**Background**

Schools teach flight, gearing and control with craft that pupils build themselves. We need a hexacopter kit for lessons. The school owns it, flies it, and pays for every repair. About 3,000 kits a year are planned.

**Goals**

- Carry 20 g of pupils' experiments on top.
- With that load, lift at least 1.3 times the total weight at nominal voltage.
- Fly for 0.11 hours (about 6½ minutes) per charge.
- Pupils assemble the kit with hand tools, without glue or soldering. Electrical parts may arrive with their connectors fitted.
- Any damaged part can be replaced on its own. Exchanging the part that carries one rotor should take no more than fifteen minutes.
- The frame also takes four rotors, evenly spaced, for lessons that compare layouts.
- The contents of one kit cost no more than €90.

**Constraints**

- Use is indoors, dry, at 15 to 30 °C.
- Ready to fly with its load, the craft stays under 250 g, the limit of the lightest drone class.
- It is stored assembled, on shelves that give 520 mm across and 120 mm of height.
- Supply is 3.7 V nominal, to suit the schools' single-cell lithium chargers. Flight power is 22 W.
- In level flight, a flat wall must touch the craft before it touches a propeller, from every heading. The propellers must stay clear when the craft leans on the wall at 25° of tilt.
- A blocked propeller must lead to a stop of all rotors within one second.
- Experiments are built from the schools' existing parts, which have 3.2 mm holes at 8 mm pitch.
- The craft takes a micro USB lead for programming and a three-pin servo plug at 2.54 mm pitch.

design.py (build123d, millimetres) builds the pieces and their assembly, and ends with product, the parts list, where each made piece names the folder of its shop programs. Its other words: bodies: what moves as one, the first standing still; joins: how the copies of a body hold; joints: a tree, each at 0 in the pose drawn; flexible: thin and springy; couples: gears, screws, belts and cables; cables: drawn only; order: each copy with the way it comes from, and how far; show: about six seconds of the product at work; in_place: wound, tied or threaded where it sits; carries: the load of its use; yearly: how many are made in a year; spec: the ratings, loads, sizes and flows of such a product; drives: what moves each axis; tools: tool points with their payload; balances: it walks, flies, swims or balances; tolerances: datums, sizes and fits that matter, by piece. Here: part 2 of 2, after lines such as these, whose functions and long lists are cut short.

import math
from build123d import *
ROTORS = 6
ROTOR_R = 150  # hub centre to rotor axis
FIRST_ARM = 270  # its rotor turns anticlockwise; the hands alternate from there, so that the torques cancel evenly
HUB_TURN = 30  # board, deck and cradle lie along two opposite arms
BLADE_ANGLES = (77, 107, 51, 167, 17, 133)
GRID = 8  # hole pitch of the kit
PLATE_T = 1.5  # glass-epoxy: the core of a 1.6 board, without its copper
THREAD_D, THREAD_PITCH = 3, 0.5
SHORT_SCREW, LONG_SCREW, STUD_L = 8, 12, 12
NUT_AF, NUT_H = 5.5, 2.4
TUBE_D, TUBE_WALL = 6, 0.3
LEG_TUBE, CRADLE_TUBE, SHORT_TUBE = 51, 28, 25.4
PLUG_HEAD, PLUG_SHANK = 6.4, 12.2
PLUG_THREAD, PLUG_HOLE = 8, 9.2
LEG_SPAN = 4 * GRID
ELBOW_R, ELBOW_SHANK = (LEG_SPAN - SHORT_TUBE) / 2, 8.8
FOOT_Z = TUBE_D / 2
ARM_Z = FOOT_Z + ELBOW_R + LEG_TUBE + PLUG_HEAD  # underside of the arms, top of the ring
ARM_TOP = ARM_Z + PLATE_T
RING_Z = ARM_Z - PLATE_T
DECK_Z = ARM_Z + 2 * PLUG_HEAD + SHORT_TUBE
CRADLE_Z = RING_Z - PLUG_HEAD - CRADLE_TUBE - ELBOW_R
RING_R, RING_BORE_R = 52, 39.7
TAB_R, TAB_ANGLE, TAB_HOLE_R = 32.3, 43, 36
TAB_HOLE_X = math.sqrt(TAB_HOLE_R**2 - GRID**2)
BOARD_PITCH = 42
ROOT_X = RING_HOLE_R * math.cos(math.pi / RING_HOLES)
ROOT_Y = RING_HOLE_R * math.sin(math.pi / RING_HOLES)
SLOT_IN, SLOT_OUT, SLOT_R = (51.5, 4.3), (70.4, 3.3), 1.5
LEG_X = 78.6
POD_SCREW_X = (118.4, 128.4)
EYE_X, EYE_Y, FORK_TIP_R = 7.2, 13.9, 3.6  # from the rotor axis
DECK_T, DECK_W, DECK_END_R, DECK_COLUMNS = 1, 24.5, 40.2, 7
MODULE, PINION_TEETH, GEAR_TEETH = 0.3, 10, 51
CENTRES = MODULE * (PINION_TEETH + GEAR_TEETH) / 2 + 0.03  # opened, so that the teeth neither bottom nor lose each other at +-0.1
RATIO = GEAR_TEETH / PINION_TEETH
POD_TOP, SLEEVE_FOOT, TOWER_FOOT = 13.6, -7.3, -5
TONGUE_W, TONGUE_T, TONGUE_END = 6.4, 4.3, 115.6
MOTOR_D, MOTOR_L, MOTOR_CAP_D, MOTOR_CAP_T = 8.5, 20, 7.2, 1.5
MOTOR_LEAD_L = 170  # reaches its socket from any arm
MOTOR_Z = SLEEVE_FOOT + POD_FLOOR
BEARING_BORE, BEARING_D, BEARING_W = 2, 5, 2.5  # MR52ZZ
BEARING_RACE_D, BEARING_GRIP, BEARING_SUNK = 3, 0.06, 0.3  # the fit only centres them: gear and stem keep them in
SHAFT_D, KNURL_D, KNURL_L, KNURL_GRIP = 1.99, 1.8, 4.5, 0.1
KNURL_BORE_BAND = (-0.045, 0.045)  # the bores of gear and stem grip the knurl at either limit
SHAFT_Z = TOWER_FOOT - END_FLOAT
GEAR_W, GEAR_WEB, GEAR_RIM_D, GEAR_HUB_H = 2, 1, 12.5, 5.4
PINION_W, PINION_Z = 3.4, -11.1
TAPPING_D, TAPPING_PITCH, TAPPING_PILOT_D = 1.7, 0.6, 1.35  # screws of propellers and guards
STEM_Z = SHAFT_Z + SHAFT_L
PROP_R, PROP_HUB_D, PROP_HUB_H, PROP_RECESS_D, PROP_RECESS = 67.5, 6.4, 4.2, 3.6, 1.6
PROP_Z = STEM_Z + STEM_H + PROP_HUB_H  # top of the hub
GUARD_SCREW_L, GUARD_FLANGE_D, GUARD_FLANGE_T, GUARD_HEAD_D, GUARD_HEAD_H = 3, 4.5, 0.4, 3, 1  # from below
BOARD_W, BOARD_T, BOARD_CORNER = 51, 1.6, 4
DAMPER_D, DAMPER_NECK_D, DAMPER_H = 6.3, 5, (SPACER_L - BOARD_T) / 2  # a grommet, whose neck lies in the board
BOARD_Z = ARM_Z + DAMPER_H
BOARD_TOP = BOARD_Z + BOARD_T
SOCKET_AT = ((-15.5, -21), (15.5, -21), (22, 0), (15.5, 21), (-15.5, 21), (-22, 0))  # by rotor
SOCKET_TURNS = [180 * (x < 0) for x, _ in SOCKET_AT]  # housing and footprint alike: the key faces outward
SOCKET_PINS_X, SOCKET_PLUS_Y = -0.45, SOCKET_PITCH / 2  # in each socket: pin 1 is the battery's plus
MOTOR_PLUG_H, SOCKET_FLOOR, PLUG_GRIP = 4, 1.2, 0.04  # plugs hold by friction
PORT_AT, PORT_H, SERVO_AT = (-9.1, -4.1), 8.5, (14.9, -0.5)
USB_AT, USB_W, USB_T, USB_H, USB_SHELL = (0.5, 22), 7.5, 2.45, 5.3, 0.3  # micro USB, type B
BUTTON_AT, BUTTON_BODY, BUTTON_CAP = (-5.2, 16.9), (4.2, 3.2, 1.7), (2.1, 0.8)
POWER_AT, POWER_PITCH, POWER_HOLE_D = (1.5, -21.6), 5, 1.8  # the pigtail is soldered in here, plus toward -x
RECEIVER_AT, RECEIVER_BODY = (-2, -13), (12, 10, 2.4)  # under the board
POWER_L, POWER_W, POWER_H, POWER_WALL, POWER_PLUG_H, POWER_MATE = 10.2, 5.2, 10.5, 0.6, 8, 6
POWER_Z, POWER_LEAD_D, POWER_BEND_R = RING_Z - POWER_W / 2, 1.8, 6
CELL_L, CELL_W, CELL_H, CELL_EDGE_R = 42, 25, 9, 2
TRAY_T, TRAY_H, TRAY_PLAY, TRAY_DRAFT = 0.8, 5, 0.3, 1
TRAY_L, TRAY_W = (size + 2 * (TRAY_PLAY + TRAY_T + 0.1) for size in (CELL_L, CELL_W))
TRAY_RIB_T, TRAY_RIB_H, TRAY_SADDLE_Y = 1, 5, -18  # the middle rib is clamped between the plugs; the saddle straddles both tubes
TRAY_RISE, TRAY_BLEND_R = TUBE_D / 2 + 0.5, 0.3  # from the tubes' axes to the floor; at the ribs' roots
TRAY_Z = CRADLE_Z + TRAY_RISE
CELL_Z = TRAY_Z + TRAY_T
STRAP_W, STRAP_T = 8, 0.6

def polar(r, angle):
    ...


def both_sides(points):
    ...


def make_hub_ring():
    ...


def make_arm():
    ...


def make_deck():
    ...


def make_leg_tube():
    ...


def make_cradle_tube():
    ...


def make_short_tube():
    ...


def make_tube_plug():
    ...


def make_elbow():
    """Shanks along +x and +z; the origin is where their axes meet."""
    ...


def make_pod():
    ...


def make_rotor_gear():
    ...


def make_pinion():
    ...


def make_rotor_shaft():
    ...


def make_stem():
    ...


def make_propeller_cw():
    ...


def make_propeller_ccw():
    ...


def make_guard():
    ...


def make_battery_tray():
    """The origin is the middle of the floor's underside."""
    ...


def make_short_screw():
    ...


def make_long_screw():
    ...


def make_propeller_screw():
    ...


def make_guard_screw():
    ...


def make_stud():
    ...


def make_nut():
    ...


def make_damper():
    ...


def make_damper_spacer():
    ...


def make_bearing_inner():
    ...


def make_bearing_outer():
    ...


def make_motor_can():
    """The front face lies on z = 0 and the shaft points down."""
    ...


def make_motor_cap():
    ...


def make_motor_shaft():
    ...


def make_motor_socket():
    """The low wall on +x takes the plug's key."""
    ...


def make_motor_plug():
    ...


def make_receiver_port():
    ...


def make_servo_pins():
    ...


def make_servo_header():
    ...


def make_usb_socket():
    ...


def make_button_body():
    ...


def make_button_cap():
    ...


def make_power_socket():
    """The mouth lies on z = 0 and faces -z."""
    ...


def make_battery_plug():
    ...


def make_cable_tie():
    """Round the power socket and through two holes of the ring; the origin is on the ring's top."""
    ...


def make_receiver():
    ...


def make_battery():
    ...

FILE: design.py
def strap_outline(grow):
    """Round both halves of the cradle, the tray and the battery's rounded edges."""
    corners = [(GRID, 0, TUBE_D / 2), (TRAY_W / 2 - 0.05, TRAY_RISE, 0.1), (TRAY_W / 2 - 0.1, TRAY_RISE + TRAY_H, 0.1),
               (CELL_W / 2 - CELL_EDGE_R, CELL_Z - CRADLE_Z + CELL_H - CELL_EDGE_R, CELL_EDGE_R)]
    corners += [(-x, y, r) for x, y, r in reversed(corners)]
    ways = []
    for (ax, ay, ar), (bx, by, br) in zip(corners, corners[1:] + corners[:1]):
        ways.append(math.degrees(math.atan2(by - ay, bx - ax) - math.acos((ar - br) / math.hypot(bx - ax, by - ay))))
    on = lambda k, a: Vector(corners[k][:2]) + Vector(polar(corners[k][2] + grow, a))
    with BuildSketch(Plane.XZ) as outline:
        with BuildLine():
            for k, way in enumerate(ways):
                ThreePointArc(on(k, ways[k - 1]), on(k, ways[k - 1] + (way - ways[k - 1]) % 360 / 2), on(k, way))
                Line(on(k, way), on((k + 1) % len(ways), way))
        make_face()
    return outline.sketch


def make_battery_band():
    with BuildPart() as band:
        extrude(strap_outline(STRAP_T), STRAP_W / 2, both=True)
        extrude(strap_outline(0), STRAP_W / 2, both=True, mode=Mode.SUBTRACT)
    return band.part


# ---------------------------------------------------------------- circuit board
BOARD_HOLES = [(x * BOARD_PITCH / 2, y * BOARD_PITCH / 2) for x, y in ((-1, -1), (1, -1), (1, 1), (-1, 1))]


def make_controller_board():
    with BuildPart() as board:
        with BuildSketch():
            RectangleRounded(BOARD_W, BOARD_W, BOARD_CORNER)
        extrude(amount=BOARD_T)
        with Locations(*BOARD_HOLES):
            Hole(DAMPER_NECK_D / 2)
        with Locations(POWER_AT), GridLocations(POWER_PITCH, 0, 2, 1):
            Hole(POWER_HOLE_D / 2)
    return board.part


# ---------------------------------------------------------------- places
HUB = Rot(0, 0, HUB_TURN)
ARMS = [Rot(0, 0, FIRST_ARM + k * 360 / ROTORS) for k in range(ROTORS)]
PODS = [arm * Pos(ROTOR_R, 0, ARM_Z) for arm in ARMS]
MOTORS = [pod * Pos(-CENTRES, 0, 0) for pod in PODS]
BLADES = [pod * Rot(0, 0, angle) for pod, angle in zip(PODS, BLADE_ANGLES)]
BEARINGS = [pod * Pos(0, 0, z) for pod in PODS for z in (TOWER_FOOT, POD_TOP - BEARING_SUNK - BEARING_W)]
LEGS = [arm * Pos(LEG_X + k * LEG_SPAN, 0, 0) * Rot(0, 0, 180 * k) for arm in ARMS for k in (0, 1)]
POSTS = [HUB * Pos(x, 0, 0) for x in (-TAB_HOLE_R, TAB_HOLE_R)]
HANGERS = [HUB * Pos(x, -TAB_HOLE_X, 0) * Rot(0, 0, 90) for x in (-GRID, GRID)]
CORNERS = [HUB * Pos(x, y, 0) for x, y in BOARD_HOLES]
ROOTS = [arm * Pos(ROOT_X, y, 0) for arm in ARMS for y in (-ROOT_Y, ROOT_Y)]
TONGUES = [arm * Pos(x, 0, 0) for arm in ARMS for x in POD_SCREW_X]
EYES = [pod * Pos(x, y, 0) for pod in PODS for x, y in both_sides([(EYE_X, EYE_Y)])]
SOCKETS = [HUB * Pos(x, y, BOARD_TOP) * Rot(0, 0, turn) for (x, y), turn in zip(SOCKET_AT, SOCKET_TURNS)]
POWER = HUB * Pos(0, RING_R, POWER_Z) * Rot(90, 0, 0)
FLIP, LEVEL = Rot(180, 0, 0), Rot(0, 90, 0)
CRADLE_JOINT = ELBOW_R + SHORT_TUBE + PLUG_HEAD  # two plugs meet here, head to head, on the tray's middle rib
TRAY = HUB * Pos(0, CRADLE_JOINT + TRAY_RIB_T / 2 - TAB_HOLE_X, 0)


def lift(z):
    return Pos(0, 0, z)


if __name__ == "__main__":
    arm, pod, guard, gear, pinion = make_arm(), make_pod(), make_guard(), make_rotor_gear(), make_pinion()
    shaft, stem, prop_cw, prop_ccw = make_rotor_shaft(), make_stem(), make_propeller_cw(), make_propeller_ccw()
    plug, elbow, leg_tube, cradle_tube, short_tube = make_tube_plug(), make_elbow(), make_leg_tube(), make_cradle_tube(), make_short_tube()
    short_screw, long_screw, prop_screw, stud, nut = make_short_screw(), make_long_screw(), make_propeller_screw(), make_stud(), make_nut()
    can, cap, motor_shaft, inner, outer = make_motor_can(), make_motor_cap(), make_motor_shaft(), make_bearing_inner(), make_bearing_outer()
    damper, spacer, guard_screw = make_damper(), make_damper_spacer(), make_guard_screw()
    socket, motor_plug = make_motor_socket(), make_motor_plug()
    assembly = Compound(children=[
        HUB * lift(RING_Z) * make_hub_ring(),  # Hub ring-1
        *[at * lift(ARM_Z) * arm for at in ARMS],  # Arm
        HUB * lift(DECK_Z) * make_deck(),  # Deck-1
        *[at * pod for at in PODS],  # Pod
        *[at * lift(PLATE_T) * guard for at in PODS],  # Guard
        *[at * FLIP * guard_screw for at in EYES],  # Guard screw
        *[at * lift(MOTOR_Z) * can for at in MOTORS[1::2]],  # Motor can
        *[at * lift(MOTOR_Z + MOTOR_L) * cap for at in MOTORS[1::2]],  # Motor cap
        *[at * lift(MOTOR_Z) * motor_shaft for at in MOTORS[1::2]],  # Motor shaft
        *[at * lift(MOTOR_Z) * can for at in MOTORS[0::2]],  # Reverse motor can
        *[at * lift(MOTOR_Z + MOTOR_L) * cap for at in MOTORS[0::2]],  # Reverse motor cap
        *[at * lift(MOTOR_Z) * motor_shaft for at in MOTORS[0::2]],  # Reverse motor shaft
        *[at * lift(PINION_Z) * pinion for at in MOTORS],  # Pinion
        *[at * lift(SHAFT_Z - GEAR_HUB_H) * Rot(0, 0, 180 + 180 / GEAR_TEETH) * gear for at in PODS],  # Rotor gear
        *[at * lift(SHAFT_Z) * shaft for at in PODS],  # Rotor shaft
        *[at * outer for at in BEARINGS],  # Bearing outer ring
        *[at * inner for at in BEARINGS],  # Bearing inner ring
        *[at * lift(STEM_Z) * stem for at in BLADES],  # Stem
        *[at * lift(PROP_Z) * prop_ccw for at in BLADES[0::2]],  # Propeller CCW
        *[at * lift(PROP_Z) * prop_cw for at in BLADES[1::2]],  # Propeller CW
        *[at * lift(PROP_Z - PROP_RECESS) * prop_screw for at in BLADES],  # Propeller screw
        *[at * lift(FOOT_Z + ELBOW_R) * leg_tube for at in LEGS],  # Leg tube
        *[at * lift(CRADLE_Z + ELBOW_R) * cradle_tube for at in HANGERS],  # Cradle tube
        *[at * Pos(ELBOW_R, 0, FOOT_Z) * LEVEL * short_tube for at in LEGS[0::2]],  # Short tube
        *[at * lift(ARM_Z + PLUG_HEAD) * short_tube for at in POSTS],  # Short tube
        *[at * Pos(ELBOW_R, 0, CRADLE_Z) * LEVEL * short_tube for at in HANGERS],  # Short tube
        *[at * lift(FOOT_Z) * elbow for at in LEGS],  # Elbow
        *[at * lift(CRADLE_Z) * elbow for at in HANGERS],  # Elbow
        *[at * lift(ARM_Z) * FLIP * plug for at in LEGS],  # Tube plug
        *[at * lift(ARM_Z) * plug for at in POSTS],  # Tube plug
        *[at * lift(DECK_Z) * FLIP * plug for at in POSTS],  # Tube plug
        *[at * lift(RING_Z) * FLIP * plug for at in HANGERS],  # Tube plug
        *[at * Pos(CRADLE_JOINT, 0, CRADLE_Z) * LEVEL * FLIP * plug for at in HANGERS],  # Tube plug
        *[at * Pos(CRADLE_JOINT + TRAY_RIB_T, 0, CRADLE_Z) * LEVEL * plug for at in HANGERS],  # Tube plug
        *[at * Pos(CRADLE_JOINT + (TRAY_RIB_T + STUD_L) / 2, 0, CRADLE_Z) * LEVEL * stud for at in HANGERS],  # Stud
        *[at * lift(ARM_TOP) * short_screw for at in ROOTS + LEGS],  # Short screw
        *[at * lift(RING_Z) * FLIP * short_screw for at in POSTS],  # Short screw
        *[at * lift(DECK_Z + DECK_T) * short_screw for at in POSTS],  # Short screw
        *[at * lift(ARM_Z) * short_screw for at in HANGERS],  # Short screw
        *[at * lift(ARM_TOP) * long_screw for at in TONGUES],  # Long screw
        *[at * lift(BOARD_TOP + DAMPER_H) * long_screw for at in CORNERS],  # Long screw
        *[at * lift(RING_Z - NUT_H) * nut for at in ROOTS],  # Nut
        *[at * lift(ARM_Z - TONGUE_T - NUT_H) * nut for at in TONGUES],  # Nut
        *[at * lift(RING_Z - NUT_H) * nut for at in CORNERS],  # Nut
        *[at * lift(ARM_Z) * damper for at in CORNERS],  # Damper
        *[at * lift(ARM_Z) * spacer for at in CORNERS],  # Damper spacer
        HUB * lift(BOARD_Z) * make_controller_board(),  # Controller board-1
        *[at * socket for at in SOCKETS],  # Motor socket
        *[at * lift(SOCKET_FLOOR) * motor_plug for at in SOCKETS],  # Motor plug
        HUB * Pos(*PORT_AT, BOARD_TOP) * Rot(0, 0, 90) * make_receiver_port(),  # Receiver port-1
        HUB * Pos(*SERVO_AT, BOARD_TOP) * make_servo_header(),  # Servo header-1
        HUB * Pos(*SERVO_AT, BOARD_TOP) * make_servo_pins(),  # Servo pins-1
        HUB * Pos(*USB_AT, BOARD_TOP) * make_usb_socket(),  # USB socket-1
        HUB * Pos(*BUTTON_AT, BOARD_TOP) * make_button_body(),  # Button body-1
        HUB * Pos(*BUTTON_AT, BOARD_TOP + BUTTON_BODY[2]) * make_button_cap(),  # Button cap-1
        HUB * Pos(*RECEIVER_AT, BOARD_Z) * make_receiver(),  # Receiver-1
        POWER * make_power_socket(),  # Power socket-1
        POWER * make_battery_plug(),  # Battery plug-1
        HUB * Pos(0, ROOT_X, ARM_Z) * make_cable_tie(),  # Cable tie-1
        TRAY * lift(TRAY_Z) * make_battery_tray(),  # Battery tray-1
        TRAY * lift(CELL_Z) * make_battery(),  # Battery-1
        TRAY * lift(CRADLE_Z) * make_battery_band(),  # Battery band-1
    ])


# ---------------------------------------------------------------- wiring and order of assembly
def point(place, *p):
    return (place * Pos(*p)).position


def way(place, *d):
    return [round(v, 6) for v in point(place, *d) - place.position]


def laid(corners, radius):
    """A lead along straight runs with round bends."""
    through = [(corners[0], corners[1] - corners[0])]
    for a, b, c in zip(corners, corners[1:], corners[2:]):
        into, out = (b - a).normalized(), (c - b).normalized()
        half = math.radians(into.get_angle(out)) / 2
        run, middle = radius * math.tan(half), b + (out - into).normalized() * (radius / math.cos(half) - radius)
        through += [(b - into * run, into), (middle, into + out), (b + out * run, out)]
    through.append((corners[-1], corners[-1] - corners[-2]))
    return [["frame", [round(v, 3) for v in p], [round(v, 4) for v in d.normalized()]] for p, d in through]


def motor_lead(k, side):
    """side: 1 is plus, alike in all six plugs. Round the arm's edge, woven between the leg's uprights and up through the slot."""
    y, top, motor_x = side * SOCKET_PLUS_Y, ARM_Z + MOTOR_Z + MOTOR_L, ROTOR_R - CENTRES
    down_x, edge_y, beside, under = motor_x - 7.6, 11, 5, ARM_Z - 2.4
    run = [(motor_x - 1, y, top), (motor_x - 1, y, top + 3.4), (down_x, y, top + 3.4), (down_x, y, top - 3),
           (down_x + y, edge_y, ARM_TOP + 2.5), (down_x + y, edge_y, under), (down_x - GRID, beside - y, under),
           (LEG_X + LEG_SPAN - GRID / 2, beside - y, under), (LEG_X + GRID / 2, -beside - y, under), (LEG_X - GRID / 2, -beside - y, under),
           (SLOT_IN[0] + GRID, -y, under), (ROOT_X, -y, top)]
    if SOCKET_AT[k][1] == 0:  # round the deck post
        run.append((TAB_HOLE_R, beside - y, top))
    plug_top = SOCKET_FLOOR + MOTOR_PLUG_H
    ends = [point(SOCKETS[k], SOCKET_PINS_X, y, z) for z in (top - BOARD_TOP, plug_top)]
    return laid([point(ARMS[k], *p) for p in run] + ends, 2.9)


def pigtail(side):
    """side: -1 is plus. From its hole in the board, in a slack bow past receiver and inertial sensor, to the power socket."""
    x, y, low = side * POWER_PITCH / 2, POWER_AT[1], POWER_Z - 5
    run = [(POWER_AT[0] + x, y, BOARD_Z), (POWER_AT[0] + x, y, low), (GRID + x, 0, low), (x, 3 * GRID, POWER_Z), (x, RING_R - POWER_H, POWER_Z)]
    return laid([point(HUB, *p) for p in run], POWER_BEND_R)


def battery_lead(side):
    """side: -1 is plus. From the rear of the pack, over the tray's wall, in an open loop up to its plug."""
    x, low, plug_end = side * POWER_PITCH / 2, CELL_Z + CELL_H - 3, RING_R + POWER_PLUG_H
    run = [point(TRAY, x, CELL_L / 2, low), *[point(HUB, x, y, z) for y, z in (
        (RING_R - GRID, low), (plug_end + 2 * POWER_BEND_R, POWER_Z - 2.5 * POWER_BEND_R), (plug_end + 2 * POWER_BEND_R, POWER_Z), (plug_end, POWER_Z))]]
    return laid(run, POWER_BEND_R)


def put(*copies, way_in=(0, 0, 1), travel=30):
    return {"put": list(copies), "from": list(way_in), "travel": travel}


BELOW = (0, 0, -1)
NUMBERS = range(1, ROTORS + 1)


def propeller_name(n):
    return f"Propeller {'CCW' if n % 2 else 'CW'}-{(n + 1) // 2}"


def motor_name(part, n):
    return f"{'Reverse motor' if n % 2 else 'Motor'} {part}-{(n + 1) // 2}"


def arm_steps(n):
    """One drive pod, one leg, and both on their arm."""
    a, b, outward = 2 * n - 1, 2 * n, way(ARMS[n - 1], 1, 0, 0)
    return [
        {"group": f"geared shaft {n}", "steps": [{"put": [f"Rotor gear-{n}"]}, put(f"Rotor shaft-{n}")]},
        {"group": f"motor unit {n}", "steps": [{"put": [motor_name(part, n) for part in ("can", "cap", "shaft")]}, put(f"Pinion-{n}", way_in=BELOW)]},
        {"group": f"drive {n}", "steps": [
            {"put": [f"Pod-{n}"]},
            put(f"Bearing outer ring-{a}", f"Bearing inner ring-{a}", way_in=BELOW),
            put(f"Bearing outer ring-{b}", f"Bearing inner ring-{b}"),
            put(f"@geared shaft {n}", way_in=BELOW, travel=40), put(f"Stem-{n}"), put(f"@motor unit {n}", travel=45)]},
        {"group": f"leg {n}", "steps": [
            {"put": [f"Elbow-{a}"]}, put(f"Short tube-{n}", way_in=outward), put(f"Elbow-{b}", way_in=outward),
            put(f"Leg tube-{a}", f"Leg tube-{b}"), put(f"Tube plug-{a}", f"Tube plug-{b}")]},
        {"group": f"arm {n}", "steps": [
            {"put": [f"Arm-{n}"]}, put(f"@drive {n}", way_in=BELOW, travel=45), put(f"Long screw-{a}", f"Long screw-{b}"),
            put(f"Nut-{12 + a}", f"Nut-{12 + b}", way_in=BELOW), put(f"Guard-{n}"), put(f"Guard screw-{a}", f"Guard screw-{b}", way_in=BELOW),
            put(f"@leg {n}", way_in=BELOW), put(f"Short screw-{12 + a}", f"Short screw-{12 + b}")]},
    ]


def hub_steps(n):
    """One deck post and one half of the battery cradle."""
    inward = way(HANGERS[0], 1, 0, 0)
    return [
        {"group": f"post {n}", "steps": [{"put": [f"Tube plug-{12 + n}"]}, put(f"Short tube-{6 + n}"), put(f"Tube plug-{14 + n}")]},
        {"group": f"cradle {n}", "steps": [
            {"put": [f"Elbow-{12 + n}"]}, put(f"Cradle tube-{n}"), put(f"Tube plug-{16 + n}"), put(f"Short tube-{8 + n}", way_in=inward),
            put(f"Tube plug-{18 + n}", way_in=inward), put(f"Stud-{n}", way_in=inward)]},
    ]


def copies(name, first, last):
    return [f"{name}-{n}" for n in range(first, last + 1)]


def male_thread(length):
    return [{"male": True, "d": THREAD_D, "pitch": THREAD_PITCH, "from": [0, 0, 0], "to": [0, 0, -length]}]


MOTOR = f"brushed coreless drone motor 8520, can 8.5 x 20, shaft 1, 3.7 V 2.2 A, 46000 rpm, 0.47 ohm, leads {MOTOR_LEAD_L} long"
MOTOR_HANDS = {"Motor": f"{MOTOR}, CW seen from the shaft end: red on pin 1, blue on pin 2",
               "Reverse motor": f"{MOTOR}, CCW seen from the shaft end: white on pin 1, black on pin 2"}
BEARING = "miniature ball bearing MR52ZZ, 2 x 5 x 2.5"
HEADER = "servo header, 3 pins at 2.54 mm, upright"
BUTTON = "tactile switch 4.2 x 3.2 x 2.5, surface mount, 1.6 N"
ORANGE, CHARCOAL = "#e8791e plastic", "#24272a plastic"
NYLON = {"material": "nylon PA6", "finish": "black plastic"}
ON_BOARD = [*copies("Motor socket", 1, ROTORS), "Receiver port-1", "Servo header-1", "USB socket-1", "Button body-1", "Receiver-1"]

product = {
    "name": "Educational hexacopter kit",
    "yearly": 3000,
    # the hand controller, the charging lead and a pin punch 0.9 x 15 for the rotor shafts come loose in the box
    "pieces": {
        "Hub ring": {"folder": "hub_ring", "material": "FR4", "finish": CHARCOAL},
        "Arm": {"folder": "arm", "material": "FR4", "finish": CHARCOAL},
        "Deck": {"folder": "deck", "material": "FR4", "finish": CHARCOAL},
        "Pod": {"folder": "pod", "material": "ABS", "finish": ORANGE},
        "Guard": {"folder": "guard", "material": "PP", "finish": ORANGE},
        "Pinion": {"folder": "pinion", "material": "PA6", "finish": "dark grey plastic"},
        "Rotor gear": {"folder": "rotor_gear", "material": "acetal (POM)", "finish": "white plastic"},
        "Rotor shaft": {"folder": "rotor_shaft", "material": "stainless steel 304", "finish": "steel"},
        "Stem": {"folder": "stem", "material": "acetal (POM)", "finish": "#b4b7ba plastic"},
        "Propeller CW": {"folder": "propeller_cw", "material": "PP", "finish": "#f0eeec plastic"},
        "Propeller CCW": {"folder": "propeller_ccw", "material": "PP", "finish": "#f0eeec plastic"},
        "Leg tube": {"folder": "leg_tube", "material": "PP", "finish": "clear"},
        "Cradle tube": {"folder": "cradle_tube", "material": "PP", "finish": "clear"},
        "Short tube": {"folder": "short_tube", "material": "PP", "finish": "clear"},
        "Elbow": {"folder": "elbow", "material": "ABS", "finish": "black plastic"},
        "Tube plug": {"folder": "tube_plug", "material": "ABS", "finish": ORANGE,
                      "threads": [{"male": False, "d": THREAD_D, "pitch": THREAD_PITCH, "from": [0, 0, 0], "to": [0, 0, PLUG_THREAD]}]},
        "Controller board": {"folder": "controller_board", "material": "FR4", "finish": "#e0202c plastic"},  # red solder mask
        "Battery tray": {"folder": "battery_tray", "material": "PP", "finish": "clear"},
        # a motor hangs shaft down and its spur stage reverses it again, so it has the hand of its propeller:
        # rotors 1, 3 and 5 take the CCW motor, the others the CW one; any motor fits any arm of its hand
        **{name: entry for hand, motor in MOTOR_HANDS.items() for name, entry in (
            (f"{hand} can", {"bought": motor, "material": "steel, nickel plated", "finish": "nickel", "grams": 5.35}),
            (f"{hand} cap", {"bought": motor, "material": "PA6", "finish": "#6b6f73 plastic", "grams": 0.12}),
            (f"{hand} shaft", {"bought": motor, "material": "stainless steel", "finish": "steel", "grams": 0.18}))},
        "Bearing outer ring": {"bought": BEARING, "material": "bearing steel", "finish": "steel", "grams": 0.14},
        "Bearing inner ring": {"bought": BEARING, "material": "bearing steel", "finish": "steel", "grams": 0.06},
        "Propeller screw": {"bought": "TAPPING 1.7x5"},
        "Guard screw": {"bought": "thread-forming screw for plastics 1.7 x 3, flange head 4.5, cross recess", "material": "steel", "finish": "blackened steel",
                        "grams": 0.12, "threads": [{"male": True, "d": TAPPING_D, "pitch": -TAPPING_PITCH, "from": [0, 0, 0], "to": [0, 0, -GUARD_SCREW_L]}]},
        "Short screw": {"bought": "nylon pan head screw M3 x 8, cross recess", **NYLON, "grams": 0.11, "threads": male_thread(SHORT_SCREW)},
        "Long screw": {"bought": "nylon pan head screw M3 x 12, cross recess", **NYLON, "grams": 0.14, "threads": male_thread(LONG_SCREW)},
        "Stud": {"bought": "nylon threaded stud M3 x 12", **NYLON, "grams": 0.08, "threads": male_thread(STUD_L)},
        "Nut": {"bought": "nylon hexagon nut M3", **NYLON, "grams": 0.05,
                "threads": [{"male": False, "d": THREAD_D, "pitch": THREAD_PITCH, "from": [0, 0, 0], "to": [0, 0, NUT_H]}]},
        # 6.6 high when free; the screw head squeezes it down to the spacer, and it is drawn so
        "Damper": {"bought": "rubber damping grommet for a 5 mm hole, bore 4, 1.6 mm board, 6.6 high", "material": "silicone", "finish": "black rubber", "grams": 0.11},
        "Damper spacer": {"bought": "aluminium spacer tube M3 x 6, bore 3.2, outside 4", "material": "aluminium", "finish": "aluminium", "grams": 0.07},
        "Motor socket": {"bought": "PicoBlade socket 53047-0210, 2 pins, 1.25 mm, 2.5 A", "material": "PA6", "finish": "white plastic", "grams": 0.06},
        "Motor plug": {"bought": "PicoBlade plug 51021-0200, 2 pins, 1.25 mm, 2.5 A", "material": "PA6", "finish": "white plastic", "grams": 0.04},
        "Receiver port": {"bought": "receiver socket strip, 3 ways at 2.54 mm, 8.5 mm high", "material": "PBT-GF30", "finish": "black plastic", "grams": 0.25},
        "Servo header": {"bought": HEADER, "material": "PBT-GF30", "finish": "black plastic", "grams": 0.06},
        "Servo pins": {"bought": HEADER, "material": "brass, gold flash", "finish": "gold", "grams": 0.12},
        "USB socket": {"bought": "micro USB socket, type B, upright", "material": "stainless steel", "finish": "chrome", "grams": 0.25},
        "Button body": {"bought": BUTTON, "material": "PA6", "finish": "white plastic", "grams": 0.05},
        "Button cap": {"bought": BUTTON, "material": "PA6", "finish": "black plastic", "grams": 0.01},
        "Receiver": {"bought": "2.4 GHz receiver module with a 31 mm wire aerial, 5 V 0.25 W", "material": "FR4", "finish": "dark grey plastic", "grams": 0.5},
        "Power socket": {"bought": "XT30 cable socket, 2 pins, 15 A", "material": "PA6", "finish": "black plastic", "grams": 0.8},
        "Battery plug": {"bought": "XT30 cable plug, 2 pins, 15 A", "material": "PA6", "finish": "black plastic", "grams": 0.9},
        "Cable tie": {"bought": "cable tie 2.5 x 100, nylon, 80 N", **NYLON, "grams": 0.15, "flexible": True},
        "Battery": {"bought": "lithium polymer flight pack 902540, 3.7 V, 800 mAh, 25C, with protection board and thermistor",
                    "material": "aluminium foil pouch", "finish": "aluminium", "grams": 19},
        "Battery band": {"bought": "silicone battery band 8 x 0.6", "material": "silicone", "finish": "black rubber", "grams": 0.4, "flexible": True},
    },
    "tolerances": {piece: {"features": [{"at": [0, 0, z], "size": list(KNURL_BORE_BAND)}]}
                   for piece, z in (("Stem", KNURL_L / 2), ("Rotor gear", GEAR_HUB_H - KNURL_L / 2))},
    "bodies": {
        "frame": ["Hub ring-1"],
        **{f"rotor {n}": [f"Rotor shaft-{n}", f"Rotor gear-{n}", f"Stem-{n}", propeller_name(n), f"Propeller screw-{n}",
                          *copies("Bearing inner ring", 2 * n - 1, 2 * n)] for n in NUMBERS},
        **{f"armature {n}": [motor_name("shaft", n), f"Pinion-{n}"] for n in NUMBERS},
    },
    "joins": [
        *[[motor_name(a, n), f"{b}-{n}", "press"] for n in NUMBERS for a, b in (("can", "Pod"), ("shaft", "Pinion"))],
        *[[f"{a}-{n}", f"{b}-{n}", "press"] for n in NUMBERS for a, b in (("Rotor shaft", "Rotor gear"), ("Rotor shaft", "Stem"), ("Motor plug", "Motor socket"))],
        *[pair for n in range(1, 2 * ROTORS + 1) for pair in (
            [f"Bearing outer ring-{n}", f"Pod-{(n + 1) // 2}", "press"], [f"Tube plug-{n}", f"Leg tube-{n}", "press"],
            [f"Elbow-{n}", f"Leg tube-{n}", "press"], [f"Elbow-{n}", f"Short tube-{(n + 1) // 2}", "press"])],
        *[pair for n in (1, 2) for pair in (
            [f"Tube plug-{12 + n}", f"Short tube-{6 + n}", "press"], [f"Tube plug-{14 + n}", f"Short tube-{6 + n}", "press"],
            [f"Tube plug-{16 + n}", f"Cradle tube-{n}", "press"], [f"Elbow-{12 + n}", f"Cradle tube-{n}", "press"],
            [f"Elbow-{12 + n}", f"Short tube-{8 + n}", "press"], [f"Tube plug-{18 + n}", f"Short tube-{8 + n}", "press"],
            ["Battery band-1", f"Tube plug-{18 + n}", "tie"])],
        *[[part, "Controller board-1", "solder"] for part in ON_BOARD],
        ["Battery plug-1", "Power socket-1", "press"],
        ["Cable tie-1", "Hub ring-1", "tie"], ["Cable tie-1", "Power socket-1", "tie"],
        ["Battery band-1", "Battery-1", "tie"],  # a closed band, stretched by a third round pack, tray and cradle
    ],
    "joints": [
        *[{"name": f"rotor {n}", "type": "hinge", "on": "frame", "moves": f"rotor {n}", "at": list(PODS[n - 1].position), "axis": [0, 0, 1]} for n in NUMBERS],
        *[{"name": f"motor {n}", "type": "hinge", "on": "frame", "moves": f"armature {n}", "at": list(MOTORS[n - 1].position), "axis": [0, 0, 1]} for n in NUMBERS],
    ],
    "couples": [{"follows": f"motor {n}", "drive": f"rotor {n}", "ratio": -RATIO, "between": [f"Pinion-{n}", f"Rotor gear-{n}"]} for n in NUMBERS],
    # 0.77 mN m/A through 5.1 : 1 gives 5 mN m at 1.55 A and 7.4 mN m at the controller's limit of 2.2 A, after losses.
    # A rotor hovers at 4500 rpm, 3.2 mN m and 1.0 A (with the payload 4800 rpm, 3.5 mN m, 1.1 A).
    # At full throttle on a 3.7 V pack of 50 milliohm it lifts 0.49 N at 5700 rpm and 1.55 A: 1.6 x the weight, 1.45 x with the payload.
    # A full pack gives 0.6 N at 6300 rpm; one at 3.5 V still lifts 1.3 x craft and payload.
    "drives": [{"joint": f"rotor {n}", "by": [motor_name("can", n), motor_name("shaft", n)], "rated": 0.005, "peak": 0.0074, "speed": 36000} for n in NUMBERS],
    "tools": [{"on": "Deck-1", "at": [0, 0, DECK_Z + DECK_T], "payload_kg": 0.02}],
    "carries": [{"on": ["Deck-1"], "newtons": 0.2}],
    "balances": True,
    # VBAT  3.7 V, 5 A in hover, 14 A with all motors at their limit: battery, 20 AWG leads, XT30 plug (the isolator), 20 AWG pigtail, inner planes of the board.
    # +5V   0.5 A from the step-up converter U3, behind the resettable fuse F7 (1.1 A): receiver A1; behind F8 (0.5 A) receiver port J8 and servo header J9.
    # +3V0  0.15 A from the regulator U4, fed by the battery or by USB: processor U1, inertial sensor U2 on SPI, status lamp D7.
    # VBUS  5 V from the USB socket J10, for the logic alone; the TVS array U5 under the socket clamps it and both data lines.
    # Motors 1 to 6: low-side MOSFETs Q1 to Q6 (22 A) with flyback diodes, sockets J1 to J6 (2.5 A, plus on pin 1), a 26 AWG pair each.
    #       A blocked winding (0.47 ohm) would take 7.9 A. The processor reads the shunts R21 to R26 in every pulse, shortens it to hold 2.2 A,
    #       and stops all rotors if one stays at that limit for 0.5 s. The resettable fuses F1 to F6 (2 A) act without the processor.
    # No brakes, encoders or stop button: the gates are pulled low, and the processor also disarms on radio loss or low voltage.
    "cables": [
        *[{"d": 0.8, "finish": f"{colour} plastic", "through": motor_lead(k, side)}
          for k in range(ROTORS) for side, colour in zip((1, -1), ("white", "black") if k % 2 == 0 else ("red", "blue"))],
        *[{"d": POWER_LEAD_D, "finish": f"{colour} rubber", "through": lead(side)} for lead in (battery_lead, pigtail) for side, colour in ((-1, "red"), (1, "black"))],
    ],

    "order": [
        *[step for n in NUMBERS for step in arm_steps(n)],
        *[step for n in (1, 2) for step in hub_steps(n)],
        {"group": "controller", "steps": [
            {"put": ["Controller board-1"]}, put("Receiver-1", way_in=BELOW), put("Button body-1", "Button cap-1"),
            put("Servo header-1", "Servo pins-1"), put(*copies("Motor socket", 1, ROTORS), "Receiver port-1", "USB socket-1"),
            put(*copies("Damper", 1, 4)), put(*copies("Damper spacer", 1, 4))]},
        {"put": ["Hub ring-1"]},
        *[step for n in NUMBERS for step in (
            put(f"@arm {n}"), put(*copies("Short screw", 2 * n - 1, 2 * n)), put(*copies("Nut", 2 * n - 1, 2 * n), way_in=BELOW))],
        put("@controller", travel=45), put(*copies("Long screw", 13, 16)), put(*copies("Nut", 25, 28), way_in=BELOW),
        put("Power socket-1", way_in=BELOW), {"put": ["Cable tie-1"], "in_place": "tied"},
        put(*copies("Motor plug", 1, ROTORS)),
        *[step for n in (1, 2) for step in (put(f"@post {n}"), put(f"Short screw-{24 + n}", way_in=BELOW))],
        *[step for n in (1, 2) for step in (put(f"@cradle {n}", way_in=BELOW, travel=20), put(f"Short screw-{28 + n}"))],
        put("Deck-1"), put(*copies("Short screw", 27, 28)),
        {"put": ["Battery tray-1"], "path": [[0, 0, TUBE_D], way(HUB, 0, 60, 0)]},
        put(*copies("Tube plug", 21, 22), way_in=way(HUB, 0, 1, 0)),
        {"put": ["Battery-1"], "path": [[0, 0, TUBE_D], way(HUB, 0, 60, 0)]},
        {"put": ["Battery band-1"], "in_place": "opened"},
        put(*[propeller_name(n) for n in NUMBERS]), put(*copies("Propeller screw", 1, ROTORS)),
        put("Battery plug-1", way_in=way(HUB, 0, 1, 0), travel=10),  # last, since it switches the craft on
    ],
    "show": [
        {"move": {f"rotor {n}": odd if n % 2 else -even for n in NUMBERS}, "seconds": seconds, "steady": True}
        for odd, even, seconds in ((360, 360, 1.5), (1800, 1800, 2.5), (3240, 2520, 2))
    ],
    "spec": {
        "grams": 188,  # the sum of the groups for the six-rotor build with its battery
        "volts": 3.7, "watts": 22, "run_hours": 0.11,
        "loads": [{"on": "Pod-1", "newtons": 0.6, "way": [0, 0, 1], "at": list(PODS[0].position)}],  # full thrust on a full pack, alike on all six arms
    },
}
